We are a start-up that lends small floor robots to households, to learn whether an ultrasonic tone that moves about the room keeps mosquitoes away.
We need a small wheeled robot that wanders indoors and sounds that tone, with no liquid on board.

1. It drives itself over level tile, wood and concrete at 0.5 m/s or more, and keeps off walls and furniture.
2. It sends the tone ahead of it. We must be able to set the tone anywhere from 31 to 40 kHz.
3. It must go under beds: at most 300 mm long, 180 mm wide and 210 mm high. It weighs at most 1 kg, and its drive has enough in hand for 0.2 kg of instruments that we may add.
4. It runs 2.5 hours on a charge, and fills within 4 hours from an ordinary 5 V USB-C phone charger, with the cells left in.
5. One switch, within reach from above, stops all motion and sound.
6. Nothing breaks when a hand leans on its top with 50 N, or when whatever stands out at the front or rear takes a 30 N knock. Inner connectors take a 30 N push, the charging one 20 N.
7. It works in dry rooms up to 35 °C.
8. We load new software by USB without opening it. Our field staff reach the electronics with hand tools, and buy motors, wheels and cells from hobby suppliers.
9. It should look like a small truck, in orange and black, as children will live with it.
10. We need 20 a year, the first five in homes within eight weeks. Aim at a build cost of €450 each, and €1,500 for all tooling together.
11. The maker is a general small-batch shop. It machines, welds, prints, and cuts and forms sheet, and it buys in castings, mouldings, plating and assembled circuit boards.

---

## What the rooms ask of it

I size the drive for 1.05 kg: a robot of 0.85 kg with 0.2 kg added. At a rolling resistance of 3%, a level floor asks 1.05 × 9.81 × 0.03 × 0.0325 / 2 = 0.005 N·m at each of two 65 mm wheels. Torque is therefore easy. The harder cases are a hand of 50 N on top, a 30 N knock at either end, and a short, tall robot that must not pitch over when it reverses.

Twenty a year and €1,500 of tooling rule out moulds. Eight weeks rule out waiting for them.

| Choice | Taken | Alternative, and why it loses |
|---|---|---|
| Running gear | two driven wheels and a swivel castor | four driven wheels: four motors at 0.61 A draw 2.4 A, twice as much, and the tyres scrub in turns |
| Motors | plastic hobby gear motors, 1:48, with steel output shafts, as acetal ones are too weak (point 6) | small metal ones: the usual kind has no second shaft end for an encoder disc |
| Cells | two 18650 in series | one cell: 3.7 V × 2 Ah / 5 W = 1.5 h, short of 2.5 h |
| Chassis | plate and deck, 8 mm apart | one plate: encoder forks with their screws stand 5 mm above it and motor tabs 4 mm, where boards and body must sit |
| Body | flat and bent ABS sheet | injection moulding: the tool alone breaks the tooling limit; a printed shell 247 mm long ties up a printer for each robot |

## Box end first

The horn is 65 mm across. The truck's bonnet is only about 52 mm high above the deck, while the box end is 86 mm wide and taller. So the box leads and carries the horn, with the range sensor above it. The bonnet trails, and the cells lie low at that end, near the castor.

## Keeping the castor down

I estimate the mass centre at 28 mm behind the axle and 78 mm high. Driving backward lifts the castor at 9.81 × 28 / 78 = 3.52 m/s², which takes 0.85 × 3.52 × 0.0325 = 0.097 N·m at the wheels. The driver therefore limits each motor to 0.33 A backward. At 0.13 N·m per ampere that is 0.043 N·m each, 0.086 together. Forward it allows 0.61 A, or 0.079 N·m. 

The margin is thin, and gear friction eats into it when the robot brakes. Software must coast down to about 0.3 m/s before it reverses.

At 200 rpm the tyres run π × 0.065 × 200 / 60 = 0.68 m/s without load.

## Two clear plates

The lower plate, 3 mm acrylic, lies on the motor cases. T-shaped tabs hang in its slots and clamp each motor with two M3 × 30 screws. The castor hangs from four 10 mm standoffs.

The deck stands on four posts of 8 mm. Two more posts bear on the plate at y = ±36 mm, over the middle of the motor cases, so a load over the axle goes straight down to the motors.

A printed skid hangs under the deck's front edge, ahead of the plate, on two M3 screws. Its sole lies 97 mm ahead of the axle and 5 mm above the floor, and curves up in front. It holds the robot up when a hand leans on the sensor.

## A truck made from flat sheet

The body is 2 mm ABS. Front wall and bulkhead stand between the box sides on tenons in blind mortises. The bulkhead's tenons pass through the box sides into the cab sides, and so pin the glued lap. Only roof, bonnet and cab roof are bent, hot, over simple forms. Five tapered keys guide the body into the deck, and four screws from below hold it.

## Tone and echo share one band

A piezo tweeter drives the horn through a 14 mm throat. A trimmer on the sound board is to set the tone from 27 to 43 kHz; it isn't in the model yet. The range sensor listens at 40 kHz, inside that band, so the tone falls silent from 30 ms before each ranging until its echo.

The sensor is the foremost and highest thing on the robot. Its aluminium barrel stands 0.5 mm ahead of the transducer and takes the knock.

## Power, boards and leads

Two protected 2 Ah cells give 7.4 × 2 / 5 = 2.96 h. The main board lies over the axle, with its two USB sockets behind ports in the left side. It charges the cells at 0.8 A and watches the front cell's temperature.

The sound board stands upright in the cab, where the plugs are, and the trimmer will be, reached through the window. An aluminium mast carries it, with its stem set across the robot to take the push on a plug edgewise.

Motor leads drop through deck and plate, and are tied beneath. Tweeter and sensor leads are tied at the bulkhead. No lead crosses a moving joint.

| Pieces | Material | Process |
|---|---|---|
| Chassis plate, deck, motor tabs | clear acrylic, 3 mm | laser |
| Body sides | ABS, 2 mm | laser, mortises routed |
| Front wall, bulkhead | ABS, 2 mm | laser |
| Roof, bonnet, cab roof | ABS, 2 mm | laser, bent hot; single-curved only |
| Pods, horn barrel | ABS rod | turned, then milled or drilled |
| Body feet | PETG | printed |
| Horn | aluminium 5052, 1.2 mm | spun; needs one form |
| Sensor saddle, bracket, front skid | PA12 | printed from powder |
| Sensor case, barrel | aluminium 6061 | milled, turned |
| Board mast | aluminium 5052, 2 mm | laser, two bends |
| Cell liners | card | laser |
| Two circuit boards | FR4 | bought in assembled |

Bought: gear motors, wheels, encoder discs and forks, castor, controller, cells and holder, tweeter, range module, switch, connectors and fasteners.

## Building and opening it

1. Fit castor, motors, forks and posts to the plate.
2. Build up the deck with mast, skid, holder and boards, and screw it to the posts.
3. Fit and strap the cells, and plug in the chassis leads.
4. Glue the body together, then add horn, sensor and switch.
5. Lower the body, drive its four screws through 10 mm holes in the plate, and plug in its three leads through the cab window.
6. Push on the wheels.

To open it, staff pull the three plugs and take out the four screws.

## Against the brief

The motors with steel shafts that point 6 calls for have no source yet, and no robot goes into a home without them.

1. **Speed:** met by calculation, 0.68 × (1 − 0.005 / 0.13) = 0.65 m/s under load. **Keeping off obstacles:** to be tested. The beam lies 175 mm up, so shoes and other low things may pass under it. If they do, a second sensor must look ahead low down. The front skid, 5 mm up, may scrape on uneven tiles; that has to be tested too.
2. **Tone:** 27 to 43 kHz, aimed forward; open until the trimmer is placed on the sound board. Whether it repels mosquitoes is unproven; the robot only provides the tone.
3. **Size:** met, 269 × 158 × 190 mm. **Mass:** met by estimate, 0.85 kg. **Added 0.2 kg:** met for the drive, 0.005 N·m against 0.04 lasting. No space is set aside for it, and it must sit low and behind the axle, or the castor lifts sooner.
4. **Running time:** met by calculation, 2.96 h. **Charging:** 2 / 0.8 = 2.5 h plus the taper at the end; to be tested.
5. **Switch:** met. It sits on the cab roof, sunk between the sides, and cuts all but the charger.
6. **Hand, 50 N:** not met until the sensor's saddle is widened and rear skids are added; then to be tested. The roof sees about 19 MPa midway across, over the axle. Each tyre then takes 28 N, 19 mm out, which over a section modulus of 10.4 mm³ gives the motor's shaft 51 MPa, close to what acetal bears. With the hand at the roof's side edge, one tyre takes 44 N and its shaft 80 MPa: too much for acetal, but well under the 200 MPa that mild steel bears. The motors therefore have steel output shafts, at both ends and still geared 1:48, as a slower gearing may miss point 1. Whether a hobby supplier has such a motor, and what 44 N does to wheel hub and gear case, has to be checked. Without the front skid, 50 N would tip the robot from 0.85 × 9.81 × 28 / 50 = 5 mm ahead of the axle. With it, the robot tilts by 3° and stays there, even with the hand at the tip of the sensor's barrel. That tip is then 15 mm ahead of the sole: 50 × 15 = 750 N·mm, against 0.85 × 9.81 × 122 = 1,020 N·mm from the robot's weight. Nothing yet holds it up sideways when the hand is at the cab's rear corner, 27 mm outside the line from tyre to castor: 50 × 27 = 1,350 N·mm, against 0.85 × 9.81 × 46 = 380 N·mm. That needs a skid under each rear corner of the plate. The front skid's two legs see 58 × 15 / (40 × 3.5² / 6) = 11 MPa. The sensor's saddle is 44 mm wide, but the lead's slot and two screw holes leave 34 mm of roof under it. That sees 50 × 19.5 / (34 × 2² / 6) = 43 MPa, and ABS bears about 40: the saddle must grow to about 54 mm, which gives 33 MPa. **Knock, 30 N:** to be tested; the sensor bracket sees 9.5 MPa, and the skid 30 × 46 / (40 × 3.5² / 6) = 17 MPa if a low thing meets it. At the rear the pods stand out; the two screws of each see 15 N across and 30 × 6.4 / 16 = 12 N of pull. **Connectors:** to be tested; the mast sees about 42 MPa in shear, well within its alloy.
7. **35 °C:** to be tested. A deck window lets air to the main board.
8. **Software and service:** met, though a new motor's leads must be soldered on. **Hobby parts:** met for wheels and cells, open for motors until a source with steel shafts is found. A spare with acetal shafts must not go in. Motor torque varies between sellers, so each new source needs a check.
9. **Look:** met, with orange sides, bonnet and pods, and a black box roof and front.
10. **Eight weeks:** to be tested; no mould or die holds it up, but the first five wait for a source of the motors. **Cost and tooling:** not costed; quotes must be added up before the first five are ordered. Sheet panels, hobby motors and the lack of moulds serve them; the machined sensor case and the motors' dearer steel shafts work against them.

design.py (build123d, millimetres) builds the pieces and their assembly, and ends with product, the parts list, where each made piece names the folder of its shop programs. Its other words: bodies: what moves as one, the first standing still; joins: how the copies of a body hold; joints: a tree, each at 0 in the pose drawn; couples: gears, screws, belts and cables; rolls: how it runs on the floor; cables: drawn only; order: each copy with the way it comes from, and how far; show: about six seconds of the product at work; along: threaded on before the wire is fixed; yearly: how many are made in a year; spec: the ratings, loads, sizes and flows of such a product; drives: what moves each axis; tools: tool points with their payload. Part 1 of 3:

FILE: design.py
"""A two-wheeled floor robot that wanders about a room and sounds an ultrasonic horn against mosquitoes.

The origin lies on the floor under the middle of the wheel axle. The horn faces +x, the bonnet and the castor -x.
"""

import math

from build123d import *


UP = (Align.CENTER, Align.CENTER, Align.MIN)
DOWN = (Align.CENTER, Align.CENTER, Align.MAX)
SIDES = (1, -1)  # left, right

# Fasteners
M3, M3_CORE, M3_CLOSE, M3_FREE, M3_CSK = 3, 2.5, 3.2, 3.4, 6.8  # thread, tap drill, two clearance holes, countersink
M3_LOOSE = 4  # takes up the scatter of the glued body
NUT_AF, NUT_H, LOCK_NUT_H = 5.5, 2.4, 4
WASHER_D, WASHER_T, WASHER_SCREW_L = 9, 0.8, 12  # ISO 10644 screw with its captive washer
INSERT_D, INSERT_L = 4, 4
TAPPER_D, TAPPER_L, TAPPER_PILOT, TAPPER_DEPTH, TAPPER_HOLE = 2.2, 6.5, 1.7, 6, 2.4

# Wheels
TYRE_D, TYRE_W, TYRE_IN = 65, 27, 52  # TYRE_IN: y of the inner flank
TYRE_SIPES, TYRE_STRETCH = 24, 1.2  # the beads are so much smaller than the rim
AXLE_Z = TYRE_D / 2
RIM_D, RIM_SEAT, RIM_BORE, RIM_W, RIM_LIP = 52, 50, 47, 26, 1.5
RIM_Y = TYRE_IN + (TYRE_W - RIM_W) / 2
SPOKES, SPOKE_T, SPOKE_SUNK = 5, 2.2, 1.5
WINDOW_IN, WINDOW_OUT, WINDOW_HALF = 10.5, 21, 27  # apex, outer radius, half angle
CAP_D, BOSS_D, BOSS_DEPTH = 16, 9, 8
WHEEL_TURN = 28
SHAFT_GRIP = 0.06  # hub and disc are moulded so much tighter than the motor's shaft
DISC_D, DISC_T, DISC_SLOTS, DISC_SLOT_W, DISC_TRACK, DISC_HUB_L = 25, 1.6, 20, 1.3, (8, 11), 6.5

# TT gear motor: z is the output shaft, the inner face lies on z = 0, the motor at -x
CASE_W, CASE_T, CASE_NOSE, CASE_TAIL, CASE_WALL = 22.5, 18.8, 11.3, -26.3, 1.4
CASE_MID = CASE_T / 2
CASE_HOLE_X, CASE_HOLE_PITCH, CASE_LUG_X = -20.5, 17.5, 14.3
CASE_SCREWS = [(-24, 5.4), (-24, -5.4)]
CRADLE_END, HOOK_X, STRAP_T, STRAP_W = -37, -33, 0.8, 7
SHAFT_D, SHAFT_FLAT, SHAFT_OUT = 5.4, 3.7, 9
CAN_D, CAN_FLAT, CAN_END, END_CAP_L, MOTOR_SHAFT = 20.2, 15.1, -46, 5, 2  # size 130
TAG_X, TAG_Y, TAG_TOP = -48.5, 5.5, 21.5
MODULE, GEAR_SHIFT, BACKLASH = 0.5, 0.45, 0.1
PINION_TEETH, CROWN_TEETH, STAGES = 8, 24, [(9, 36), (15, 30), (15, 30)]  # 3 x 4 x 2 x 2 = 48
PIN_X, PIN_D = -MODULE * sum(STAGES[0]) / 2, 2
MOTOR_OUT_Y = 45.5
MOTOR_IN_Y = MOTOR_OUT_Y - CASE_T
DISC_Y = MOTOR_IN_Y - 1 - DISC_HUB_L  # the disc's free face

# Chassis plate, tabs and deck
ACRYLIC = 3
PLATE_Z = AXLE_Z + CASE_W / 2
PLATE_TOP = PLATE_Z + ACRYLIC
PLATE_HALF, PLATE_FRONT, PLATE_REAR, PLATE_CORNER_X = 50, 82, -137, -128
WING_X, WING_HALF, WING_SHOULDER = 47, 75, (72, 48)
TAB_W, TAB_HEAD_W, TAB_HEAD_H, TAB_FOOT, TAB_PLAY, TAB_SLOT = 12, 17, 4, 5, 0.4, 4
NUT_RELIEF = (16, 11)  # room for a spanner at the upper motor nut
FORK_L, FORK_W, FORK_H, FORK_GAP, FORK_EAR = 12, 6.4, 7.5, 3.2, 11  # optical fork
FORK_Y = DISC_Y + DISC_T / 2
POST_L = 8
POSTS = [(x, s * y) for x, y in ((68, 28), (-97, 45)) for s in SIDES]
AXLE_POSTS = [(0, s * 36) for s in SIDES]  # hang from the deck and bear on the plate over the motors
DECK_Z = PLATE_TOP + POST_L
DECK_TOP = DECK_Z + ACRYLIC
DECK_FRONT, DECK_REAR, DECK_CORNER = 84, -130, 8
MOTOR_LEAD_PLATE, MOTOR_LEAD_X, FORK_LEAD_DECK, LEAD_SLOT = (-58, 40), -53, (27, 18), (15, 7)  # the deck's slots pass the plugs
TIE_HOLE, TIE_BUNDLE, TIE_W, TIE_T, TIE_HEAD = 4, 3, 2.5, 1, (5, 4.7, 3.6)  # a cable tie on the motor leads stops under their hole in the plate
DECK_WINDOWS = [(-14, 40, 44), (55, 32, 34)]  # x, length, width: air for the main board, and less weight ahead of the axle
PLATE_WINDOWS = [(41, 42, 56), (-66, 42, 48)]  # x, length, width
DRIVER_HOLE = 10  # lets the body's screws and their driver through the plate

# Front skid: holds the robot up when a hand leans on it ahead of the axle
SKID_T, SKID_W, SKID_REAR, SKID_GAP = 3.5, 64, 72, (24, 18)  # SKID_GAP: the width between its legs, and how low that opening reaches
SKID_LEGS = [(9, 2, 80), (38.5, 8, -120)]
SKID_SCREWS = [(76, s * 22) for s in SIDES]

# Swivel castor
CASTOR_X, CASTOR_HOLES, CASTOR_PLATE, CASTOR_SHEET = -115, (24, 30), (32, 38), 1
STANDOFF_L = 10
CASTOR_TOP = PLATE_Z - STANDOFF_L
ROLLER_D, ROLLER_W, TRAIL, ROLLER_PIN = 25, 13, 14, 4
RACE_R, RACE_Z, BALL_D, BALLS = 9.5, 29.6, 3, 16
CROWN_R, CROWN_Z, FORK_IN = 13, 27.1, 7.2
CASTOR_TURN = -10
CASTOR_POSTS = [(CASTOR_X + a * CASTOR_HOLES[0] / 2, b * CASTOR_HOLES[1] / 2) for a in SIDES for b in SIDES]

# Body: outlines are (x, z); a course is a start, a heading and legs of (flat, radius of the underside, turn to the right)
PANEL = ROOF_T = 2
BOX_IN = 41
CAB_IN = BOX_IN + PANEL
CAB_OUT = CAB_IN + PANEL
SIDE_END, FRONT_X, SEAM_X, LAP_X, LAP_Z = 84, 83, -58, -79, (70, 158)
CAB_SCORE, BOX_SCORE, SCORE = (-78, 86, 168), (-27, 155, 166), 0.3  # seams on the sides: x, from, to; their width and depth
ROOF_START, ROOF_PITCH = (-62, 163.5), 7
ROOF_LEGS = [(3, 450, 9), (2, 140, 20), (2, 35, 36), (6.5, 0, 0)]
FRONT_TOP = 136.5
NOSE_CENTRE, NOSE_R, NOSE_SWEEP = (-130, 77), 33, 79
SILL_X, SILL_Z, PILLAR_X, VISOR_Z = -130, 120, -82, 158.5
VISOR_X, CAB_TOP_X, CAB_TOP, CAB_CORNER = -110, -103, 168.5, 14
BONNET_START = (NOSE_CENTRE[0] - 30, DECK_TOP)
BONNET_LEGS = [(NOSE_CENTRE[1] - DECK_TOP, 30, 70), (3.5, 5, -40), (8, 3, 60), (12, 0, 0)]
CAB_ROOF_START, CAB_ROOF_PITCH = (-107, 158.8), 56
CAB_ROOF_LEGS = [(2.2, 4, 56), (40, 0, 0)]  # sunk between the sides, which guard the switch
BULKHEAD_X, ARCH_W, ARCH_TOP = -61.5, 64, 150  # the bulkhead's rear face, and its opening
BODY_LEAD_AT, BODY_LEAD_HOLE = (-35.5, 148), 4.5  # the leads of sensor and tweeter pass the bulkhead, and a cable tie stops ahead of it
TENON_L, TENON_OUT, TENON_PLAY, MORTISE_DEPTH, MORTISE_R = 8, 0.8, 0.25, 1, 0.8  # the cross panels stand in blind mortises of the sides
MORTISE_L, MORTISE_W = TENON_L + 1, PANEL + TENON_PLAY  # a tenon's corners stop on the mortise's round ones
FRONT_TENONS, BULKHEAD_TENONS = (72, 124), (82, 134)  # their heights
BONNET_TENONS, CAB_ROOF_TENONS = [(0, 10), (3, 6)], [(1, 7), (1, 29)]  # which flat, and how far along it
ROOF_TENON_Y, ROOF_NOTCHES, FRONT_TENON_H = 27, (3, 3.7), 3  # bulkhead and front wall key the roof's two ends
KEY_DEPTH, KEY_TAPER, KEY_SLOT, SIDE_KEY_X = 2.8, 1.6, (TENON_L + 0.4, 4), -12  # tapered keys lead the body into slots of the deck
BULKHEAD_KEY_Y = (ARCH_W / 2 + BOX_IN) / 2
CHARGE_PORT, CONTROLLER_PORT, LAMP_PORT = (14, 9), (14, 11), 3  # in the left side, for the grips of a USB-C and a mini-B plug, and the charge lamp
HEAD_NOTCH = (7, 3.5)  # clears the screw of a rear post
FOOT_X = (52, -68)
FOOT_W, FOOT_DEEP, FOOT_H, FOOT_BRIDGE, FOOT_PLAY = 12, 9, 8, 1.5, 0.3
FOOT_FLOOR = 3.5  # under the insert, which goes in from above
BUMP_W, BUMP_H, BUMP_T = 19, 6.5, 2.5
FEET = [(x, s * y, s) for x, y in zip(FOOT_X, (BOX_IN, CAB_IN)) for s in SIDES]
FOOT_SCREWS = [(x, y - s * FOOT_DEEP / 2) for x, y, s in FEET]
POD_D, POD_L, POD_X, POD_Z, POD_NOSE_R = 14, 39, -126, 83, 5
POD_FLAT, POD_EYE_D, POD_EYE_DEPTH = 6.4, 8, 1.5
POD_SCREWS = (10, 26)  # from its front face
SWITCH_AT, SWITCH_CUT, SWITCH_RIM, SWITCH_TILT = (-75, -28), (13.7, 8.5), (15, 10.5, 1.5), 11  # KCD11 rocker switch
SWITCH_DEPTH, SWITCH_TAB_L, SWITCH_TABS = 10.5, 6, (0, 5)

# Horn
HORN_Z, HORN_D, HORN_PROUD, HORN_DEPTH, HORN_T = 105, 65, 9.5, 15, 1.2
HORN_FLOOR_R, HORN_FLARE, HORN_BEND_R, THROAT_D = 18, 35, 3, 14
HORN_SCREW_R, HORN_SCREWS = 12, 3
HORN_BACK = HORN_PROUD - HORN_DEPTH - HORN_T  # from the front wall's face
BARREL_D, BARREL_PROUD, BARREL_SPIGOT, BARREL_SPIGOT_L, BARREL_PLAY = 63, 8, 54, 3, 0.4
BARREL_FLOOR, BARREL_BACK_R, BARREL_BORE = 2.8, 22, (19.5, 29.5)
BARREL_BACK = HORN_BACK - BARREL_FLOOR
TWEETER_D, TWEETER_L, TWEETER_FACE, TWEETER_TAG, TWEETER_TAG_Y = 40, 14, 7, 4, 5

# Range sensor
SENSOR_Z, SENSOR_SEAM_X, SENSOR_W, SENSOR_HALF, SENSOR_CORNER = 175, 81, 30, 10.5, 1.5
SENSOR_SCREW_PITCH, SENSOR_THREAD, SENSOR_TAP_DRILL = 23, 7.4, 8.4
PILOT_D, PILOT_H, PILOT_PLAY, REAR_POCKET, FRONT_POCKET_DEPTH = 26, 1.2, 0.1, (23, 8.5), 5.5
SLEEVE_D, SLEEVE_L, SLEEVE_SQUEEZE, SENSOR_LEAD, EDGE_BREAK = 4, 6, 0.25, 2, 0.3  # each half of the case squeezes the lead's sleeve so far
CAN_OUT, CAN_BORE, CAN_L, CAN_SPIGOT, CAN_SPIGOT_L, CAN_PLAY = 28, 21, 12, 24, 4.8, 0.05
CAN_GROOVE = (7.5, 1.1, 0.4)  # from the shoulder, width, depth
SENSOR_BACK_X = SENSOR_SEAM_X - SENSOR_HALF
BRACKET_T, BRACKET_FRONT = 3, 89
SHELF_Z = SENSOR_Z - SENSOR_W / 2 - BRACKET_T
SADDLE_W, SADDLE_SCREW_X, SADDLE_SCREW_Y = 44, 78.5, 6
DUCT_Z, DUCT_D, ROOF_SLOT = 150, 5, (11, 6)  # the sensor lead's way into the body
ROOF_SLOT_TURN, ROOF_SCREW_TURN, ROOF_SCREW_Y = 16, 22, 18  # degrees into the roof's last bend

# Electrics on the deck
PCB, PITCH = 1.6, 2.54
BOARD_Z = DECK_TOP + STANDOFF_L
BOARD_TOP = BOARD_Z + PCB
HOLDER_L, HOLDER_W, HOLDER_H, HOLDER_FLOOR, HOLDER_SILL, HOLDER_CSK, HOLDER_LEAD = 77, 41, 20, 1.5, 9.8, 5.6, (16.5, 2.5)
HOLDER_X, HOLDER_Y = DECK_REAR + HOLDER_W / 2, -2.5
HOLDER_HOLES = [(-18, -10), (18, 10)]
LINER_L, LINER_W, LINER_T = 73, 18, 0.5  # insulates each cell from the screw under it
CELL_STRAP_W, CELL_STRAP_T, CELL_STRAP_SLOT = 10, 1, (3, 11)
CELL_D, CELL_L, CELL_PITCH, CELL_STOP, CONTACT_X = 18.4, 68, 20, 35.9, 36.8  # 18650 with its protection board; charged in place
CELL_Z = HOLDER_FLOOR + LINER_T + CELL_D / 2
THERMISTOR_L, THERMISTOR_T, THERMISTOR_ARC, THERMISTOR_Y = 20, 0.5, 22, 16  # a film, stuck on the front cell
PIN_W, CONTACT_W, BOARD_EDGE, BOARD_CORNER = 0.64, 0.6, 4, 2
XH_PITCH, XH_W, XH_H, XH_FLOOR, XH_PLUG_TOP, XH_OFFSET = 2.5, 5.75, 7, 2, 9.8, -0.525  # JST XH
XH_NAMES = {2: "Two-way", 3: "Three-way", 4: "Four-way", 5: "Five-way", 8: "Eight-way"}

# Main board, flat over the axle; its USB sockets face the left side. A socket is (x, y, turn, ways)
MAIN_X, MAIN_L, MAIN_W = -14, 66, 76
MAIN_HOLES = [(a * (MAIN_L / 2 - BOARD_EDGE), b * (MAIN_W / 2 - BOARD_EDGE)) for a in SIDES for b in SIDES]
MAIN_POSTS = [(MAIN_X + x, y) for x, y in MAIN_HOLES]
MAIN_SOCKETS = {"battery": (-28.5, 22, 90, 5), "link": (-28.5, -17, 90, 8), "motors": (6, -33.5, 0, 4), "left fork": (28.5, 18, 90, 3), "right fork": (28.5, -18, 90, 3)}
NANO_AT, NANO_L, NANO_W, NANO_WAYS, NANO_ROWS, NANO_USB = (14.5, 15), 43.2, 17.8, 15, 6 * PITCH, (7.7, 9.2, 4)  # Arduino Nano
NANO_PINS = [(s * NANO_ROWS / 2, (k - NANO_WAYS // 2) * PITCH) for s in SIDES for k in range(NANO_WAYS)]
HEADER_H, PIN_L = 8.5, 6
NANO_Z = PCB + HEADER_H + PITCH
CHARGE_AT, CHARGE_SIZE, CHARGE_SLOT = (-14, 35), (8.94, 6.8, 3.2), (1.2, 0.6)  # USB-C socket, six pins
CHARGE_LEGS = [(s * 4.32, y) for s in SIDES for y in (-3, 0.8)]
CHARGE_LAMP_AT = (-1, 35)

# Sound board, upright in the cab; the sockets of the body's leads face the right window
SOUND_X, SOUND_Z, SOUND_Y, SOUND_W, SOUND_H = -89, 127, -16.4, 42, 58
SOUND_HOLES = [(a * (SOUND_W / 2 - BOARD_EDGE), b * (SOUND_H / 2 - BOARD_EDGE)) for a in SIDES for b in SIDES]
SOUND_SOCKETS = {"cab link": (0, -23.5, 180, 8), "switch": (-4, 1, 0, 2), "tweeter": (-4, 11, 0, 3), "range": (-4, 21, 0, 4)}
MAST_T, MAST_R, MAST_WINDOW = 2, 2, (26, 38)
MAST_X, MAST_Y, MAST_TOE, MAST_TOP = -64, SOUND_Y + STANDOFF_L, -85, 144  # the stem's rear face, the carrier's right face, the foot's end, the stem's top
MAST_BASE, MAST_WAIST, MAST_HEAD = (-27, 22), (15, 90), 6  # the stem's edges at the deck, its left edge and height at the waist, and that edge at the top
MAST_SCREWS = [(-77, y) for y in (MAST_BASE[0] + 6, MAST_BASE[1] - 6)]


def polar(r, degrees, centre=(0, 0)):
    return (centre[0] + r * math.cos(math.radians(degrees)), centre[1] + r * math.sin(math.radians(degrees)))


def course(start, heading, legs, rise=0):
    """The flats (two points) and arcs (three points) of a bent panel, so far above its underside."""
    here, runs = polar(rise, heading + 90, start), []
    for flat, radius, turn in legs:
        if flat:
            runs.append((here, here := polar(flat, heading, here)))
        if turn:
            way = math.copysign(90, turn)
            r = radius + (rise if turn > 0 else -rise)
            centre = polar(r, heading - way, here)
            runs.append((here, polar(r, heading + way - turn / 2, centre), here := polar(r, heading + way - turn, centre)))
            heading -= turn
    return runs


def outline(runs):
    """The face inside flats and arcs; straight lines close the gaps between them."""
    with BuildSketch() as face:
        with BuildLine():
            for run, following in zip(runs, runs[1:] + runs[:1]):
                if len(run) == 2:
                    Line(*run)
                elif len(run) == 3:
                    ThreePointArc(*run)
                if math.dist(run[-1], following[0]) > 1e-6:
                    Line(run[-1], following[0])
        make_face()
    return face.sketch


def corners(*points):
    return [(p,) for p in points]


def strip(start, heading, legs, thickness):
    """The section of a bent panel."""
    return outline(course(start, heading, legs) + [run[::-1] for run in course(start, heading, legs, thickness)[::-1]])


def on_roof(turn):
    """The plane that touches the roof's underside so far into its last bend; x runs down the slope, z points out."""
    legs = ROOF_LEGS[:2] + [(*ROOF_LEGS[2][:2], turn)]
    x, z = course(ROOF_START, ROOF_PITCH, legs)[-1][-1]
    dx, dz = polar(1, ROOF_PITCH - sum(leg[2] for leg in legs))
    return Plane((x, 0, z), x_dir=(dx, 0, dz), z_dir=(-dz, 0, dx))


def flatted(d, across, turn=0):
    """The section of a shaft with two flats."""
    with BuildSketch() as face:
        Circle(d / 2)
        Rectangle(d + 1, across, rotation=turn, mode=Mode.INTERSECT)
    return face.sketch


def gear(teeth, shift, turn=0):
    """Involute teeth of 20 degrees; the first stands at turn."""
    pressure, pitch_r = math.radians(20), MODULE * teeth / 2
    base_r, root_r, tip_r = pitch_r * math.cos(pressure), pitch_r - MODULE * (1.25 - shift), pitch_r + MODULE * (0.85 + shift)
    half = (math.pi / 2 + 2 * shift * math.tan(pressure) - BACKLASH / MODULE) / teeth + math.tan(pressure) - pressure
    rolls = [(r, math.acos(min(1, base_r / r))) for r in (root_r, (root_r + tip_r) / 2, tip_r)]
    flank = [(r, math.degrees(half - math.tan(a) + a)) for r, a in rolls]
    tooth = [(r, -a) for r, a in flank] + flank[::-1]
    with BuildSketch() as face:
        Polygon(*[polar(r, turn + 360 * k / teeth + a) for k in range(teeth) for r, a in tooth], align=None)
    return face.sketch


CAB_ROOF_TOP = course(CAB_ROOF_START, CAB_ROOF_PITCH, CAB_ROOF_LEGS, PANEL)[2][0][1]


# ---------------------------------------------------------------- chassis


def make_chassis_plate():
    with BuildPart() as plate:
        with BuildSketch() as sheet:
            with BuildLine():
                Polyline((PLATE_CORNER_X, -PLATE_HALF), (WING_X, -PLATE_HALF), (WING_X, -WING_HALF))
                Polyline((PLATE_CORNER_X, PLATE_HALF), (WING_X, PLATE_HALF), (WING_X, WING_HALF))
                for s in SIDES:
                    RadiusArc((WING_X, s * WING_HALF), (WING_SHOULDER[0], s * WING_SHOULDER[1]), s * 42)
                ThreePointArc(WING_SHOULDER, (PLATE_FRONT, 0), (WING_SHOULDER[0], -WING_SHOULDER[1]))
                ThreePointArc((PLATE_CORNER_X, PLATE_HALF), (PLATE_REAR, 0), (PLATE_CORNER_X, -PLATE_HALF))
            make_face()
            fillet(sheet.vertices().group_by(Axis.X)[0], 10)
            fillet([v for v in sheet.vertices() if abs(v.X - WING_X) < 0.01], 2)
            for s in SIDES:
                with Locations((CASE_HOLE_X, s * (MOTOR_OUT_Y + 5 - TAB_PLAY / 2))):  # notch for the outer tab
                    Rectangle(TAB_W + TAB_PLAY, 10, mode=Mode.SUBTRACT)
                with Locations((CASE_HOLE_X, s * (MOTOR_IN_Y - ACRYLIC / 2))):  # slot for the inner tab
                    Rectangle(TAB_W + TAB_PLAY, ACRYLIC + TAB_PLAY, mode=Mode.SUBTRACT)
                with Locations((CASE_HOLE_X, s * (MOTOR_IN_Y - ACRYLIC - NUT_RELIEF[1] / 2))):
                    Rectangle(*NUT_RELIEF, mode=Mode.SUBTRACT)
                with Locations((0, s * FORK_Y)):  # cross for the slotted disc and its fork
                    Rectangle(18, 4, mode=Mode.SUBTRACT)
                    Rectangle(FORK_W + 0.6, FORK_L + 0.6, mode=Mode.SUBTRACT)
                with Locations((0, s * (FORK_Y - FORK_EAR))):
                    Circle(M3_FREE / 2, mode=Mode.SUBTRACT)
                with Locations((MOTOR_LEAD_PLATE[0], s * MOTOR_LEAD_PLATE[1])):
                    Circle(TIE_HOLE / 2, mode=Mode.SUBTRACT)
                with Locations((WING_X + 10, s * (PLATE_HALF + 6))):  # slot in the wing
                    SlotOverall(18, 4, rotation=s * 120, mode=Mode.SUBTRACT)
            with Locations(*CASTOR_POSTS, *POSTS):
                Circle(M3_FREE / 2, mode=Mode.SUBTRACT)
            with Locations(*FOOT_SCREWS):
                Circle(DRIVER_HOLE / 2, mode=Mode.SUBTRACT)
            for x, length, width in PLATE_WINDOWS:
                with Locations((x, 0)):
                    RectangleRounded(length, width, 10, mode=Mode.SUBTRACT)
        extrude(amount=ACRYLIC)
    return plate.part


def make_motor_tab():
    """Its origin lies between the motor's two screws."""
    shoulder, foot = PLATE_TOP - AXLE_Z, -CASE_HOLE_PITCH / 2 - TAB_FOOT
    with BuildPart() as tab:
        with BuildSketch() as sheet:
            with Locations((0, (shoulder + foot) / 2)):
                Rectangle(TAB_W, shoulder - foot)
            with Locations((0, shoulder + TAB_HEAD_H / 2)):
                Rectangle(TAB_HEAD_W, TAB_HEAD_H)
            fillet(sheet.vertices().group_by(Axis.Y)[0] + sheet.vertices().group_by(Axis.Y)[-1], 2)
            with GridLocations(0, CASE_HOLE_PITCH, 1, 2):  # slots, so that the motor is set against a plate of any thickness
                SlotOverall(TAB_SLOT, M3_CLOSE, rotation=90, mode=Mode.SUBTRACT)
        extrude(amount=ACRYLIC)
    return tab.part


HOLDER_SCREWS = [(HOLDER_X - y, HOLDER_Y + x) for x, y in HOLDER_HOLES]


def make_deck():
    with BuildPart() as deck:
        with BuildSketch():
            with Locations(((DECK_FRONT + DECK_REAR) / 2, 0)):
                RectangleRounded(DECK_FRONT - DECK_REAR, 2 * PLATE_HALF, DECK_CORNER)
            with Locations(*POSTS, *AXLE_POSTS, *HOLDER_SCREWS, *MAIN_POSTS, *MAST_SCREWS, *SKID_SCREWS):
                Circle(M3_FREE / 2, mode=Mode.SUBTRACT)
            with Locations(*FOOT_SCREWS):
                Circle(M3_LOOSE / 2, mode=Mode.SUBTRACT)
            with Locations((HOLDER_X + (HOLDER_W + CELL_STRAP_SLOT[0]) / 2, HOLDER_Y)):  # for the cells' strap
                Rectangle(*CELL_STRAP_SLOT, mode=Mode.SUBTRACT)
            with Locations((MOTOR_LEAD_X, 0), *[(FORK_LEAD_DECK[0], s * FORK_LEAD_DECK[1]) for s in SIDES]):
                SlotOverall(*LEAD_SLOT, rotation=90, mode=Mode.SUBTRACT)
            with Locations(*[(SIDE_KEY_X, s * (BOX_IN + PANEL / 2)) for s in SIDES]):  # the sides' keys set the body lengthwise
                RectangleRounded(*KEY_SLOT, 1, mode=Mode.SUBTRACT)
            with Locations((FRONT_X - PANEL / 2, 0), *[(BULKHEAD_X + PANEL / 2, s * BULKHEAD_KEY_Y) for s in SIDES]):  # those of the cross walls, sideways
                RectangleRounded(*KEY_SLOT, 1, rotation=90, mode=Mode.SUBTRACT)
            with Locations((DECK_FRONT, 0)):
                Rectangle(*KEY_SLOT, rotation=90, mode=Mode.SUBTRACT)
            for x, length, width in DECK_WINDOWS:
                with Locations((x, 0)):
                    RectangleRounded(length, width, 6, mode=Mode.SUBTRACT)
            with Locations((HOLDER_X, HOLDER_Y)):  # lightening window
                RectangleRounded(26, 24, 4, mode=Mode.SUBTRACT)
        extrude(amount=ACRYLIC)
    return deck.part


def make_front_skid():
    """Drawn where it stands. Two legs hang from the deck, ahead of the chassis plate, and end in a sole that curves up in front"""
    width, low = SKID_GAP
    with BuildPart() as skid:
        with BuildSketch(Plane.XZ) as section:
            add(strip((SKID_REAR, DECK_Z - SKID_T), 0, SKID_LEGS, SKID_T))
            fillet(section.vertices().sort_by(Axis.X)[-2:], 1.2)
        extrude(amount=SKID_W / 2, both=True)
        with BuildSketch(Plane.YZ):
            with Locations((0, DECK_Z)):
                RectangleRounded(width, 2 * (DECK_Z - low), 6)
        extrude(amount=2 * SKID_REAR, mode=Mode.SUBTRACT)
        with Locations(*[(x, y, DECK_Z) for x, y in SKID_SCREWS]):
            Hole(M3_FREE / 2, SKID_T)
    return skid.part


def make_board_mast():
    """Drawn where it stands. The stem lies across the robot, so that it takes the push on a plug edgewise; foot and carrier are bent back from it"""
    neck, (right, left), low = MAST_T + MAST_R, MAST_BASE, SOUND_Z - SOUND_H / 2
    root, edge, bend_x = DECK_TOP + neck, MAST_Y + neck, MAST_X - MAST_R
    with BuildPart() as mast:
        with BuildSketch(Plane.YZ.offset(MAST_X)) as stem:
            Polygon((right, root), (left, root), (left, root + 2 * neck), MAST_WAIST, (MAST_HEAD, MAST_TOP), (edge, MAST_TOP), (edge, MAST_WAIST[1]), (right, root + 2 * neck),
                    align=None)
            for corner in ((edge, MAST_WAIST[1]), (MAST_HEAD, MAST_TOP)):
                fillet(stem.vertices().sort_by_distance(corner)[0], BOARD_EDGE)
        extrude(amount=MAST_T)
        with BuildSketch(Plane.XZ.offset(-left)):
            add(strip((MAST_X, root), -90, [(0, MAST_R, 90), (bend_x - MAST_TOE, 0, 0)], MAST_T))
        extrude(amount=left - right)
        with BuildSketch(Plane.XY.offset(low)):
            add(strip((MAST_X, edge), -90, [(0, MAST_R, 90)], MAST_T))
        extrude(amount=MAST_TOP - low)
        with BuildSketch(Plane.XZ.offset(-MAST_Y)) as carrier:
            with Locations((SOUND_X, SOUND_Z)):
                Rectangle(SOUND_W, SOUND_H)
            fillet(carrier.vertices().group_by(Axis.X)[0] + carrier.vertices().group_by(Axis.X)[-1].group_by(Axis.Y)[-1], BOARD_EDGE)
            with Locations((bend_x, low)):
                Rectangle(neck, MAST_TOP - low, align=(Align.MAX, Align.MIN))
            with Locations((SOUND_X, SOUND_Z)):
                RectangleRounded(*MAST_WINDOW, BOARD_EDGE, mode=Mode.SUBTRACT)
                with Locations(*SOUND_HOLES):
                    Circle(M3_FREE / 2, mode=Mode.SUBTRACT)
        extrude(amount=-MAST_T)
        with Locations(*[(x, y, DECK_TOP + MAST_T) for x, y in MAST_SCREWS]):
            Hole(M3_FREE / 2, MAST_T)
    return mast.part


# ---------------------------------------------------------------- wheels


def make_wheel_hub():
    """z runs outward from the rim's inner edge. It is pushed on the shaft until the shaft's end meets the floor of its bore."""
    face, boss_end = RIM_W - SPOKE_SUNK, MOTOR_OUT_Y + SHAFT_OUT - BOSS_DEPTH - RIM_Y
    back, lip, seat, bore = face - SPOKE_T, RIM_D / 2, RIM_SEAT / 2, RIM_BORE / 2
    with BuildPart() as hub:
        with BuildSketch(Plane.XZ) as section:
            Polygon((0, boss_end), (BOSS_D / 2, boss_end), (BOSS_D / 2, back), (bore, back), (bore, 0), (lip, 0), (lip, RIM_LIP), (seat, RIM_LIP),
                    (seat, RIM_W - RIM_LIP), (lip, RIM_W - RIM_LIP), (lip, RIM_W), (bore, RIM_W), (bore - 0.8, face), (CAP_D / 2, face),
                    (CAP_D / 2 - 0.5, RIM_W), (0, RIM_W), align=None)
            fillet(section.vertices().sort_by_distance((CAP_D / 2, RIM_W))[0], 1.2)
        revolve(axis=Axis.Z)
        with BuildSketch(mode=Mode.PRIVATE) as window:
            add(outline([((WINDOW_IN, 0),), (polar(WINDOW_OUT, -WINDOW_HALF), (WINDOW_OUT, 0), polar(WINDOW_OUT, WINDOW_HALF))]))
            fillet(window.vertices().sort_by(Axis.X)[1:], 1)
            fillet(window.vertices().sort_by(Axis.X)[0], 4)
        with BuildSketch():
            with PolarLocations(0, SPOKES):
                add(window.sketch)
        extrude(amount=RIM_W, mode=Mode.SUBTRACT)
        with BuildSketch(Plane.XY.offset(back)):  # a rib behind each spoke
            with PolarLocations((bore + BOSS_D / 2) / 2, SPOKES, start_angle=180 / SPOKES):
                Rectangle(bore - BOSS_D / 2 + 1, 1.4)
        extrude(amount=-7)
        with BuildSketch(Plane.XY.offset(boss_end)):  # TT shaft, 5.4 with flats 3.7 apart
            add(flatted(SHAFT_D - SHAFT_GRIP, SHAFT_FLAT - SHAFT_GRIP))
        extrude(amount=BOSS_DEPTH, mode=Mode.SUBTRACT)
        chamfer(hub.faces().sort_by(Axis.Z)[0].inner_wires()[0].edges(), 0.5)
    return hub.part


def make_tyre():
    r, half, bead = TYRE_D / 2, TYRE_W / 2, RIM_W / 2 - RIM_LIP
    seat, lip = (RIM_SEAT - TYRE_STRETCH) / 2, (RIM_D - TYRE_STRETCH) / 2
    with BuildPart() as tyre:
        with BuildSketch(Plane.XZ) as section:
            Polygon((seat, -bead), (lip, -bead), (lip, 0.3 - RIM_W / 2), (RIM_D / 2 + 1.5, -half), (r, -half), (r, half), (RIM_D / 2 + 1.5, half),
                    (lip, RIM_W / 2 - 0.3), (lip, bead), (seat, bead), align=None)
            fillet(section.vertices().group_by(Axis.X)[-1], 4.5)
            with Locations((seat, 0)):  # hollow between the beads
                RectangleRounded(10, 16, 2.5, mode=Mode.SUBTRACT)
            with Locations((r, 3.5), (r, -3.5)):
                Rectangle(1.6, 1.2, mode=Mode.SUBTRACT)
        revolve(axis=Axis.Z)
        with PolarLocations(r, TYRE_SIPES):
            with Locations(Location((0, 0, 8.5), (20, 0, 0)), Location((0, 0, -8.5), (-20, 0, 0))):
                Box(1.4, 1.2, 8, mode=Mode.SUBTRACT)
    return tyre.part


def make_slotted_disc():
    """It is pushed on the inner shaft, to the end of the flats."""
    with BuildPart() as disc:
        with BuildSketch():
            Circle(DISC_D / 2)
            with PolarLocations(sum(DISC_TRACK) / 2, DISC_SLOTS):
                Rectangle(DISC_TRACK[1] - DISC_TRACK[0], DISC_SLOT_W, mode=Mode.SUBTRACT)
        extrude(amount=DISC_T)
        Cylinder(BOSS_D / 2, DISC_HUB_L, align=UP)
        with BuildSketch():  # TT shaft, 5.4 with flats 3.7 apart
            add(flatted(SHAFT_D - SHAFT_GRIP, SHAFT_FLAT - SHAFT_GRIP))
        extrude(amount=DISC_HUB_L, mode=Mode.SUBTRACT)
        chamfer(disc.faces().sort_by(Axis.Z)[-1].inner_wires()[0].edges(), 0.5)
    return disc.part


def make_optical_fork():
    """Hangs through the plate from z = 0, its slot along x, its ear at -y"""
    with BuildPart() as fork:
        with BuildSketch():
            Rectangle(FORK_W, FORK_L)
            with Locations((0, -FORK_EAR / 2)):
                SlotCenterToCenter(FORK_EAR, FORK_W, rotation=90)
            with Locations((0, -FORK_EAR)):
                Circle(M3_CLOSE / 2, mode=Mode.SUBTRACT)
        extrude(amount=2.4)
        tower = (FORK_L - FORK_GAP) / 2
        with GridLocations(0, FORK_GAP + tower, 1, 2):
            Box(FORK_W, tower, FORK_H, align=DOWN)
        Box(FORK_W, FORK_L - 3, 5, align=UP)
    return fork.part


# ---------------------------------------------------------------- TT gear motor


def gear_case(outer):
    """One half of the gear case, with the motor's cradle."""
    with BuildPart() as case:
        with BuildSketch() as plan:
            with Locations(((CASE_NOSE + CASE_TAIL) / 2, 0)):
                Rectangle(CASE_NOSE - CASE_TAIL, CASE_W)
            fillet(plan.vertices().group_by(Axis.X)[-1], 5)
        extrude(amount=CASE_T)
        with BuildSketch(Plane.XY.offset(CASE_WALL)):
            with Locations((-6, 0)):
                RectangleRounded(32, CASE_W - 2.4, 4)
            with Locations(*[(CASE_HOLE_X, s * CASE_HOLE_PITCH / 2) for s in SIDES]):
                Circle(2.6, mode=Mode.SUBTRACT)
        extrude(amount=CASE_T - 2 * CASE_WALL, mode=Mode.SUBTRACT)
        Cylinder(4, 8.3, align=UP)  # the gears stand on these bosses
        with Locations((PIN_X, 0, 0)):
            Cylinder(2.2, 5.1, align=UP)
        with Locations((CASE_LUG_X - 0.7, 0, CASE_MID)):
            Box(6.8, 5.4, 3)
        with BuildSketch(Plane.YZ.offset(CASE_TAIL)):
            with Locations((0, CASE_MID)):
                add(flatted(CASE_W - 0.1, CASE_T - 2 * STRAP_T))
                add(flatted(CAN_D, CAN_FLAT), mode=Mode.SUBTRACT)
        extrude(amount=CRADLE_END - CASE_TAIL)
        with Locations((HOOK_X, 0, STRAP_T / 2), (HOOK_X, 0, CASE_T - STRAP_T / 2)):
            Box(2, 4, STRAP_T)
        with Locations(Location((CASE_TAIL + 2, 0, CASE_MID), (0, 90, 0))):
            Cylinder(3.1, 6, mode=Mode.SUBTRACT)
        with Locations((0, 0, CASE_T)):
            Hole(SHAFT_D / 2 + 0.05)
            with Locations((CASE_LUG_X, 0), *[(CASE_HOLE_X, s * CASE_HOLE_PITCH / 2) for s in SIDES]):
                Hole(3.1 / 2)
            with Locations(*CASE_SCREWS):
                CounterBoreHole(1, 1.8, 1.6, 15)
        with Locations((PIN_X, 0, CASE_MID)):
            Cylinder(PIN_D / 2, CASE_T - 1.2, mode=Mode.SUBTRACT)
        split(bisect_by=Plane.XY.offset(CASE_MID), keep=Keep.TOP if outer else Keep.BOTTOM)
    return case.part


def make_gear_case():
    return gear_case(False)


def make_gear_case_lid():
    return gear_case(True)


def make_gear_case_screws():
    with BuildPart() as screws:
        with Locations(*[(x, y, CASE_T - 1.6) for x, y in CASE_SCREWS]):
            Cylinder(1.7, 1.4, align=UP)
            Cylinder(1, 12, align=DOWN)
    return screws.part


def make_gear_pin():
    with BuildPart() as pin:
        with Locations((PIN_X, 0, CASE_MID)):
            Cylinder(PIN_D / 2, CASE_T - 1.2)
    return pin.part


def along_motor(x):
    return Plane((x, 0, CASE_MID), x_dir=(0, 1, 0), z_dir=(1, 0, 0))


def make_motor_can():
    with BuildPart() as can:
        with BuildSketch(along_motor(CAN_END)):
            add(flatted(CAN_D, CAN_FLAT))
        extrude(amount=CASE_TAIL - CAN_END)
        with BuildSketch(along_motor(CAN_END)):
            add(flatted(CAN_D - 1.2, CAN_FLAT - 1.2))
        extrude(amount=CASE_TAIL - CAN_END - 0.6, mode=Mode.SUBTRACT)
        with Locations(along_motor(CASE_TAIL)):
            Cylinder(3, 1.6, align=UP)
            Cylinder(MOTOR_SHAFT / 2 + 0.03, 4, mode=Mode.SUBTRACT)
    return can.part


def make_motor_magnets():
    with BuildPart() as magnets:
        with BuildSketch(along_motor(CAN_END + 5)):
            add(flatted(CAN_D - 1.2, 11))
            Circle(6.7, mode=Mode.SUBTRACT)
        extrude(amount=12)
    return magnets.part


def make_motor_end_cap():
    with BuildPart() as cap:
        with BuildSketch(along_motor(CAN_END)):
            add(flatted(CAN_D, CAN_FLAT))
        extrude(amount=-END_CAP_L)
        chamfer(cap.faces().sort_by(Axis.X)[0].edges(), 0.8)
        with BuildSketch(along_motor(CAN_END)):
            add(flatted(CAN_D - 3, CAN_FLAT - 3))
        extrude(amount=1 - END_CAP_L, mode=Mode.SUBTRACT)
        with Locations(along_motor(CAN_END - END_CAP_L)):
            Cylinder(4.5, 1.2, align=DOWN)
            Cylinder(MOTOR_SHAFT / 2 + 0.03, 4, mode=Mode.SUBTRACT)
        add(make_motor_brushes(), mode=Mode.SUBTRACT)
    return cap.part


def make_motor_brushes():
    """Two leaves that lie on the commutator, each with its solder tag."""
    with BuildPart() as brushes:
        with BuildSketch(along_motor(TAG_X)):
            for s in SIDES:
                with Locations((s * TAG_Y, (TAG_TOP - CASE_MID + 4) / 2)):
                    Rectangle(2, TAG_TOP - CASE_MID - 4)
                with Locations((s * 3.5, 4.3)):
                    Rectangle(3, 0.6)
                with Locations((s * 2.22, 1.5)):
                    Rectangle(0.4, 6)
        extrude(amount=0.3, both=True)
    return brushes.part


def make_motor_strap():
    end, start = CAN_END - END_CAP_L - 1.2, HOOK_X + 3
    with BuildPart() as strap:
        with BuildSketch(Plane.XZ) as section:
            with Locations(((start + end - STRAP_T) / 2, CASE_MID)):
                Rectangle(start - end + STRAP_T, CASE_T)
            fillet(section.vertices().group_by(Axis.X)[0], 2.5)
            with Locations((end + 20, CASE_MID)):
                RectangleRounded(40, CASE_T - 2 * STRAP_T, 2.5 - STRAP_T, mode=Mode.SUBTRACT)
        extrude(amount=STRAP_W / 2, both=True)
        with Locations((HOOK_X, 0, CASE_MID)):
            Box(2, 4.2, 2 * CASE_T, mode=Mode.SUBTRACT)
    return strap.part


def make_motor_capacitor():
    with BuildPart() as capacitor:
        with Locations((TAG_X, 0, TAG_TOP - 1)):
            Cylinder(2, 2)
            fillet(capacitor.edges().filter_by(GeomType.CIRCLE), 0.8)
            Cylinder(0.3, 2 * TAG_Y - 2, rotation=(90, 0, 0))
    return capacitor.part


def make_motor_rotor():
    """Shaft and three-pole lamination stack."""
    with BuildPart() as rotor:
        with BuildSketch(along_motor(CAN_END + 7)):
            Circle(6.3)
            Circle(5.3, mode=Mode.SUBTRACT)
            with PolarLocations(6, 3, start_angle=60):
                Rectangle(3, 2, mode=Mode.SUBTRACT)
            Circle(2)
            with PolarLocations(3, 3):
                Rectangle(5, 1.8)
        extrude(amount=8)
        with BuildSketch(along_motor(CAN_END - END_CAP_L - 1)):
            Circle(MOTOR_SHAFT / 2)
        extrude(amount=35.5)
    return rotor.part


def make_motor_winding():
    """Three coils and the commutator."""
    with BuildPart() as winding:
        with BuildSketch(along_motor(CAN_END + 5)):
            with PolarLocations(3.4, 3):
                Rectangle(2.4, 4.6)
        extrude(amount=12)
        with Locations(along_motor(CAN_END + 5)):
            Cylinder(4, 0.8, align=DOWN)
            Cylinder(2, 8.5, align=DOWN)
        add(make_motor_rotor(), mode=Mode.SUBTRACT)
    return winding.part


def make_motor_pinion():
    start = PIN_X - MODULE * CROWN_TEETH / 2 - 3
    with BuildPart() as pinion:
        with BuildSketch(along_motor(start)):
            add(gear(PINION_TEETH, 0, -90))
            Circle(MOTOR_SHAFT / 2, mode=Mode.SUBTRACT)
        extrude(amount=4)
    return pinion.part


def make_crown_gear():
    r, pitch_z = MODULE * CROWN_TEETH / 2, CASE_MID - MODULE * PINION_TEETH / 2
    with BuildPart() as crown:
        with Locations((0, 0, 5.2)):
            Cylinder(r + 0.8, pitch_z - 0.6 - 5.2, align=UP)
        with PolarLocations(r + 0.2, CROWN_TEETH, start_angle=180 / CROWN_TEETH) as places:
            planes = [Plane(place * Location((0, 0, pitch_z), (90, 90, 0))) for place in places.locations]
        with BuildSketch(*planes):
            Polygon((-0.45, -0.6), (0.45, -0.6), (0.08, 0.35), (-0.08, 0.35), align=None)
        extrude(amount=0.5, both=True)
        with BuildSketch(Plane.XY.offset(6)):
            add(gear(STAGES[0][0], GEAR_SHIFT))
        extrude(amount=6)
        Hole(PIN_D / 2 + 0.03)
    return crown.part


def stepped_gear(wheel, pinion, turn, heights, bore):
    """A wheel with a pinion on top of it; both face their mates toward turn."""
    low, step, high = heights
    with BuildPart() as stepped:
        with BuildSketch(Plane.XY.offset(low)):
            add(gear(wheel, -GEAR_SHIFT, turn + 180 / wheel))
        extrude(amount=step - low)
        with BuildSketch(Plane.XY.offset(step)):
            add(gear(pinion, GEAR_SHIFT, turn))
        extrude(amount=high - step)
        Hole(bore / 2 + 0.03)
    return stepped.part


def make_second_gear():
    return stepped_gear(STAGES[0][1], STAGES[1][0], 180, (8.4, 10.4, 14.4), SHAFT_D)


def make_third_gear():
    return stepped_gear(STAGES[1][1], STAGES[2][0], 0, (12.1, 14.1, 17.3), PIN_D)


def make_output_shaft():
    teeth = STAGES[2][1]
    with BuildPart() as shaft:
        with Locations((0, 0, CASE_MID)):
            Cylinder(SHAFT_D / 2, CASE_T + 2 * SHAFT_OUT)
        with Locations((0, 0, -SHAFT_OUT), (0, 0, CASE_T + SHAFT_OUT)):
            with GridLocations(0, SHAFT_FLAT + 2, 1, 2):
                Box(SHAFT_D, 2, 2 * BOSS_DEPTH, mode=Mode.SUBTRACT)
            Hole(TAPPER_PILOT / 2, TAPPER_DEPTH)
        with BuildSketch(Plane.XY.offset(14.5)):
            add(gear(teeth, -GEAR_SHIFT, 180 + 180 / teeth - WHEEL_TURN))
        extrude(amount=2.8)
    return shaft.part


# ---------------------------------------------------------------- swivel castor: z is the swivel, the floor z = 0, the roller at +x


def make_castor_plate():
    under = CASTOR_TOP - CASTOR_SHEET
    with BuildPart() as plate:
        with BuildSketch(Plane.XY.offset(under)):
            RectangleRounded(*CASTOR_PLATE, 4)
            with GridLocations(*CASTOR_HOLES, 2, 2):
                Circle(M3_FREE / 2, mode=Mode.SUBTRACT)
        extrude(amount=CASTOR_SHEET)
        with BuildSketch(Plane.XZ):  # upper race and king rivet
            Polygon((0, CROWN_Z - 1.3), (3.5, CROWN_Z - 1.3), (4.5, CROWN_Z - 0.1), (2.5, CROWN_Z - 0.1), (2.5, RACE_Z + 0.6), (RACE_R + 2, RACE_Z + 0.6),
                    (CROWN_R, under), (0, under), align=None)
            with Locations((RACE_R, RACE_Z)):
                Circle(BALL_D / 2 + 0.02, mode=Mode.SUBTRACT)
        revolve(axis=Axis.Z)
    return plate.part


def make_castor_balls():
    with BuildPart() as balls:
        with Locations((0, 0, RACE_Z)):
            with PolarLocations(RACE_R, BALLS):
                Sphere(BALL_D / 2)
    return balls.part


def make_castor_fork():
    out, axle = FORK_IN + CASTOR_SHEET, (TRAIL, ROLLER_D / 2)
    with BuildPart() as fork:
        with BuildSketch(Plane.XZ):
            add(outline(corners((11, CROWN_Z), (-12, CROWN_Z)) + [(polar(5, 235, axle), polar(5, 305, axle), polar(5, 20, axle))]))
            with Locations(axle):
                Circle(ROLLER_PIN / 2, mode=Mode.SUBTRACT)
        extrude(amount=out, both=True)
        with BuildSketch():  # the legs wrap round behind the roller
            with Locations((10, 0)):
                SlotOverall(44, 2 * out)
                SlotOverall(44 - 2 * CASTOR_SHEET, 2 * FORK_IN, mode=Mode.SUBTRACT)
        extrude(amount=CROWN_Z, mode=Mode.INTERSECT)
        with BuildSketch(Plane.XZ):  # crown with the lower race
            Polygon((2.6, CROWN_Z), (CROWN_R - 0.8, CROWN_Z), (CROWN_R, CROWN_Z + 0.8), (CROWN_R, RACE_Z + 0.2), (CROWN_R - 1, RACE_Z + 0.2),
                    (CROWN_R - 1, RACE_Z - BALL_D / 2), (2.6, RACE_Z - BALL_D / 2), align=None)
        revolve(axis=Axis.Z)
    return fork.part


def make_castor_axle():
    with BuildPart() as rivet:
        Cylinder(3, 2 * (FORK_IN + CASTOR_SHEET + 1))
        fillet(rivet.edges().filter_by(GeomType.CIRCLE), 0.8)
        Cylinder(4, 2 * (FORK_IN + CASTOR_SHEET), mode=Mode.SUBTRACT)
        Cylinder(ROLLER_PIN / 2, 2 * (FORK_IN + CASTOR_SHEET))
    return rivet.part


def make_castor_roller():
    with BuildPart() as roller:
        Cylinder(ROLLER_D / 2, ROLLER_W)
        fillet(roller.edges().filter_by(GeomType.CIRCLE), 2)
        with Locations((0, 0, ROLLER_W / 2), (0, 0, -ROLLER_W / 2)):
            Cylinder(9, 2, mode=Mode.SUBTRACT)
        Cylinder(4, 2 * FORK_IN - 0.4)
        Hole(ROLLER_PIN / 2 + 0.05)
    return roller.part


# ---------------------------------------------------------------- body: the sides are drawn in (x, z) of the robot


def foot_notch(x):
    with BuildSketch() as notch:
        with Locations((x, DECK_TOP)):
            Rectangle(FOOT_W + 2 * FOOT_PLAY, 2 * (FOOT_BRIDGE + FOOT_PLAY))
    return notch.sketch


def key(at):
    """A tapered key under a panel's lower edge"""
    half, tip = TENON_L / 2, DECK_TOP - KEY_DEPTH
    return outline(corners((at - half, DECK_TOP), (at - half, tip + KEY_TAPER), (at - half + KEY_TAPER, tip), (at + half - KEY_TAPER, tip), (at + half, tip + KEY_TAPER),
                           (at + half, DECK_TOP)))


def tenon_places(start, heading, legs, tenons):
    """The (x, z, heading) of a bent panel's tenons."""
    flats, headings = course(start, heading, legs, PANEL / 2)[::2], [heading - sum(leg[2] for leg in legs[:k]) for k in range(len(legs))]
    return [(*polar(along, headings[flat], flats[flat][0]), headings[flat]) for flat, along in tenons]


BONNET_MORTISES = tenon_places(BONNET_START, 90, BONNET_LEGS, BONNET_TENONS)
CAB_ROOF_MORTISES = tenon_places(CAB_ROOF_START, CAB_ROOF_PITCH, CAB_ROOF_LEGS, CAB_ROOF_TENONS)
BULKHEAD_MORTISES = [(BULKHEAD_X + PANEL / 2, z, 90) for z in BULKHEAD_TENONS]
BOX_MORTISES = [(FRONT_X - PANEL / 2, z, 90) for z in FRONT_TENONS]
CAB_MORTISES = BULKHEAD_MORTISES + CAB_ROOF_MORTISES + BONNET_MORTISES[::-1]


def side_panel(face, mortises, score):
    """A right side: its inner face with the mortises lies on z = 0, and the seam is scored in the outer one."""
    x, low, high = score
    with BuildPart() as side:
        extrude(face, amount=PANEL, dir=(0, 0, 1))
        with BuildSketch():
            with Locations(*[Location(place[:2], place[2]) for place in mortises]):
                RectangleRounded(MORTISE_L, MORTISE_W, MORTISE_R)
        extrude(amount=MORTISE_DEPTH, mode=Mode.SUBTRACT)
        with Locations((x, (low + high) / 2, PANEL)):
            Box(SCORE, high - low, SCORE, align=DOWN, mode=Mode.SUBTRACT)
    return side.part


def make_right_box_side():
    top = course(ROOF_START, ROOF_PITCH, ROOF_LEGS)
    (x0, z0), (x1, z1) = top[-1]
    shoulder, rear = (SIDE_END, z1 + (SIDE_END - x1) * (z1 - z0) / (x1 - x0)), BULKHEAD_X
    with BuildSketch() as sheet:
        add(outline(top[:-1] + corners(shoulder, (SIDE_END, DECK_TOP), (rear, DECK_TOP), (rear, LAP_Z[0]), (LAP_X, LAP_Z[0]), (LAP_X, LAP_Z[1]), (ROOF_START[0], LAP_Z[1]))))
        add(key(SIDE_KEY_X))
        add(foot_notch(FOOT_X[0]), mode=Mode.SUBTRACT)
        with Locations(*[place[:2] for place in BULKHEAD_MORTISES]):  # the bulkhead's tenons go through the lap into the cab side, and pin the two together
            Rectangle(MORTISE_W, TENON_L + TENON_PLAY, mode=Mode.SUBTRACT)
    return side_panel(sheet.sketch, BOX_MORTISES, BOX_SCORE)


def make_left_box_side():
    """With the ports of the main board"""
    charge_z = BOARD_TOP + CHARGE_SIZE[2] / 2
    with BuildPart() as side:
        add(make_right_box_side())
        with BuildSketch():
            with Locations((MAIN_X + CHARGE_AT[0], charge_z)):
                RectangleRounded(*CHARGE_PORT, 3)
            with Locations((MAIN_X + CHARGE_LAMP_AT[0], charge_z)):
                Circle(LAMP_PORT / 2)
            with Locations((MAIN_X + NANO_AT[0], BOARD_Z + NANO_Z + PCB + NANO_USB[2] / 2)):
                RectangleRounded(*CONTROLLER_PORT, 2)
        extrude(amount=PANEL, mode=Mode.SUBTRACT)
        mirror(about=Plane.YZ, mode=Mode.REPLACE)
    return side.part


def make_right_cab_side():
    nose = [polar(NOSE_R, 180 - NOSE_SWEEP * k / 2, NOSE_CENTRE) for k in range(3)]
    with BuildSketch() as sheet:
        add(outline([tuple(nose)] + corners((SILL_X, SILL_Z), (PILLAR_X, SILL_Z), (PILLAR_X, VISOR_Z), (VISOR_X, VISOR_Z), (CAB_TOP_X, CAB_TOP),
                                            (SEAM_X, CAB_TOP), (SEAM_X, DECK_TOP), (nose[0][0], DECK_TOP))))
        for corner, radius in (((SEAM_X, CAB_TOP), CAB_CORNER), ((CAB_TOP_X, CAB_TOP), 4), ((SILL_X, SILL_Z), 2), ((VISOR_X, VISOR_Z), 0.6)):
            fillet(sheet.vertices().sort_by_distance(corner)[0], radius)
        add(foot_notch(FOOT_X[1]), mode=Mode.SUBTRACT)
        with Locations((POSTS[-1][0], DECK_TOP)):
            RectangleRounded(HEAD_NOTCH[0], 2 * HEAD_NOTCH[1], 2, mode=Mode.SUBTRACT)
        with Locations(*[(POD_X - along, POD_Z) for along in POD_SCREWS]):
            Circle(TAPPER_HOLE / 2, mode=Mode.SUBTRACT)
    return side_panel(sheet.sketch, CAB_MORTISES, CAB_SCORE)


def make_left_cab_side():
    with BuildPart() as side:
        add(make_right_cab_side())
        mirror(about=Plane.YZ, mode=Mode.REPLACE)
    return side.part


def cross_wall(top, tenons, reach, roof_tenon, keys):
    """The sheet of a wall between the box sides, drawn in (y, z) of the robot."""
    with BuildSketch() as sheet:
        with Locations((0, (top + DECK_TOP) / 2)):
            Rectangle(2 * BOX_IN, top - DECK_TOP)
        with Locations(*[(0, z) for z in tenons]):
            Rectangle(2 * (reach + TENON_OUT), TENON_L)
        with Locations(*[(s * ROOF_TENON_Y, top + roof_tenon / 2) for s in SIDES]):
            Rectangle(TENON_L, roof_tenon)
        for y in keys:
            add(key(y))
    return sheet.sketch


def make_front_wall():
    with BuildPart() as wall:
        with BuildSketch():
            add(cross_wall(FRONT_TOP, FRONT_TENONS, BOX_IN, FRONT_TENON_H, [0]))
            with Locations((0, HORN_Z)):
                Circle((BARREL_SPIGOT + BARREL_PLAY) / 2, mode=Mode.SUBTRACT)
        extrude(amount=PANEL)
    return wall.part

def make_bulkhead():
    """An arch that holds the sides apart at the lap"""
    top = ROOF_START[1] + (BULKHEAD_X - ROOF_START[0]) * math.tan(math.radians(ROOF_PITCH))
    with BuildPart() as bulkhead:
        with BuildSketch():
            add(cross_wall(top, BULKHEAD_TENONS, CAB_IN, ROOF_T, [s * BULKHEAD_KEY_Y for s in SIDES]))
            RectangleRounded(ARCH_W, 2 * ARCH_TOP, 15, mode=Mode.SUBTRACT)
            with Locations(BODY_LEAD_AT):
                Circle(BODY_LEAD_HOLE / 2, mode=Mode.SUBTRACT)
        extrude(amount=PANEL)
    return bulkhead.part


def make_roof():
    runs = course(ROOF_START, ROOF_PITCH, ROOF_LEGS)
    ends = ((ROOF_START, ROOF_PITCH), (runs[-1][-1], ROOF_PITCH - sum(leg[2] for leg in ROOF_LEGS)))
    with BuildPart() as roof:
        with BuildSketch(Plane.XZ):
            add(strip(ROOF_START, ROOF_PITCH, ROOF_LEGS, ROOF_T))
        extrude(amount=CAB_IN, both=True)
        with BuildSketch(on_roof(ROOF_SLOT_TURN)):
            SlotOverall(*ROOF_SLOT)
        with BuildSketch(on_roof(ROOF_SCREW_TURN)):
            with GridLocations(0, 2 * ROOF_SCREW_Y, 1, 2):
                Circle(TAPPER_HOLE / 2)
        extrude(amount=2 * ROOF_T, both=True, mode=Mode.SUBTRACT)
        for ((x, z), pitch), depth in zip(ends, ROOF_NOTCHES):
            with Locations(*[Location((x, s * ROOF_TENON_Y, z), (0, -pitch, 0)) for s in SIDES]):
                Box(2 * depth, TENON_L + TENON_PLAY, 3 * ROOF_T, mode=Mode.SUBTRACT)
    return roof.part


def cab_panel(start, heading, legs, tenons):
    """A bent panel between the cab sides, drawn where it stands."""
    with BuildPart() as panel:
        with BuildSketch(Plane.XZ):
            add(strip(start, heading, legs, PANEL))
        extrude(amount=CAB_IN, both=True)
        with BuildSketch(Plane.XZ):
            with Locations(*[Location(place[:2], place[2]) for place in tenons]):
                Rectangle(TENON_L, PANEL)
        extrude(amount=CAB_IN + TENON_OUT, both=True)
    return panel.part


def make_cab_roof():
    with BuildPart() as roof:
        add(cab_panel(CAB_ROOF_START, CAB_ROOF_PITCH, CAB_ROOF_LEGS, CAB_ROOF_MORTISES))
        with Locations((*SWITCH_AT, CAB_ROOF_TOP)):  # KCD11 cut-out
            Box(*SWITCH_CUT, 3 * PANEL, mode=Mode.SUBTRACT)
    return roof.part


def make_bonnet():
    return cab_panel(BONNET_START, 90, BONNET_LEGS, BONNET_MORTISES)


def make_pod():
    """z is its axis, the front face lies on z = 0, the flat at +x."""
    eye = POD_EYE_D / 2
    with BuildPart() as pod:
        with BuildSketch(Plane.XZ) as section:
            Polygon((0, -POD_L), (POD_D / 2, -POD_L), (POD_D / 2, 0), (eye, 0), (eye, -POD_EYE_DEPTH), (0, -POD_EYE_DEPTH - eye * math.tan(math.radians(31))), align=None)
            fillet(section.vertices().sort_by_distance((POD_D / 2, -POD_L))[0], POD_NOSE_R)
            fillet(section.vertices().sort_by_distance((POD_D / 2, 0))[0], 1)
        revolve(axis=Axis.Z)
        split(bisect_by=Plane.YZ.offset(POD_FLAT), keep=Keep.BOTTOM)
        with Locations(*[Location((POD_FLAT, 0, -along), (0, 90, 0)) for along in POD_SCREWS]):
            Hole(TAPPER_PILOT / 2, TAPPER_DEPTH)
    return pod.part


def make_body_foot():
    """Straddles a side's lower edge: the side's inner face lies on y = 0, the bump outside at +y."""
    slot = PANEL + FOOT_PLAY
    with BuildPart() as foot:
        with BuildSketch() as plan:
            with Locations((0, -FOOT_DEEP / 2)):
                Rectangle(FOOT_W, FOOT_DEEP)
            fillet(plan.vertices().group_by(Axis.Y)[0], 3)
        extrude(amount=FOOT_H)
        with Locations((0, slot / 2, 0)):
            Box(FOOT_W, slot, FOOT_BRIDGE, align=UP)
        with BuildSketch(Plane.XZ.offset(-slot)):
            add(outline([((-BUMP_W / 2, 0), (0, BUMP_H), (BUMP_W / 2, 0))]))
        extrude(amount=-BUMP_T)
        with Locations((0, -FOOT_DEEP / 2, FOOT_H)):
            CounterBoreHole(M3_FREE / 2, INSERT_D / 2, FOOT_H - FOOT_FLOOR)
    return foot.part


def make_switch_housing():
    length, width, rim = SWITCH_RIM
    end = SWITCH_CUT[0] / 2 - 0.15
    with BuildPart() as housing:
        with BuildSketch():
            RectangleRounded(length, width, 1)
        extrude(amount=rim)
        chamfer(housing.faces().sort_by(Axis.Z)[-1].edges(), 0.5)
        Box(2 * end, SWITCH_CUT[1] - 0.3, SWITCH_DEPTH, align=DOWN)
        with BuildSketch(Plane.XZ):  # snap wedges
            Polygon((end, -PANEL), (end, -7), (end + 0.6, -PANEL - 0.4), (end + 0.6, -PANEL), align=None)
            mirror(about=Plane.YZ)
        extrude(amount=1.9, both=True)
        with Locations((0, 0, -4)):
            Box(11.2, 6.8, 8, align=UP, mode=Mode.SUBTRACT)
        with Locations(Location((0, 0, rim / 2), (90, 0, 0))):
            Cylinder(0.65, 7.7, mode=Mode.SUBTRACT)
        with Locations(*[(x, 0, -SWITCH_DEPTH) for x in SWITCH_TABS]):
            Box(0.8, 2.8, SWITCH_TAB_L, align=DOWN)
    return housing.part
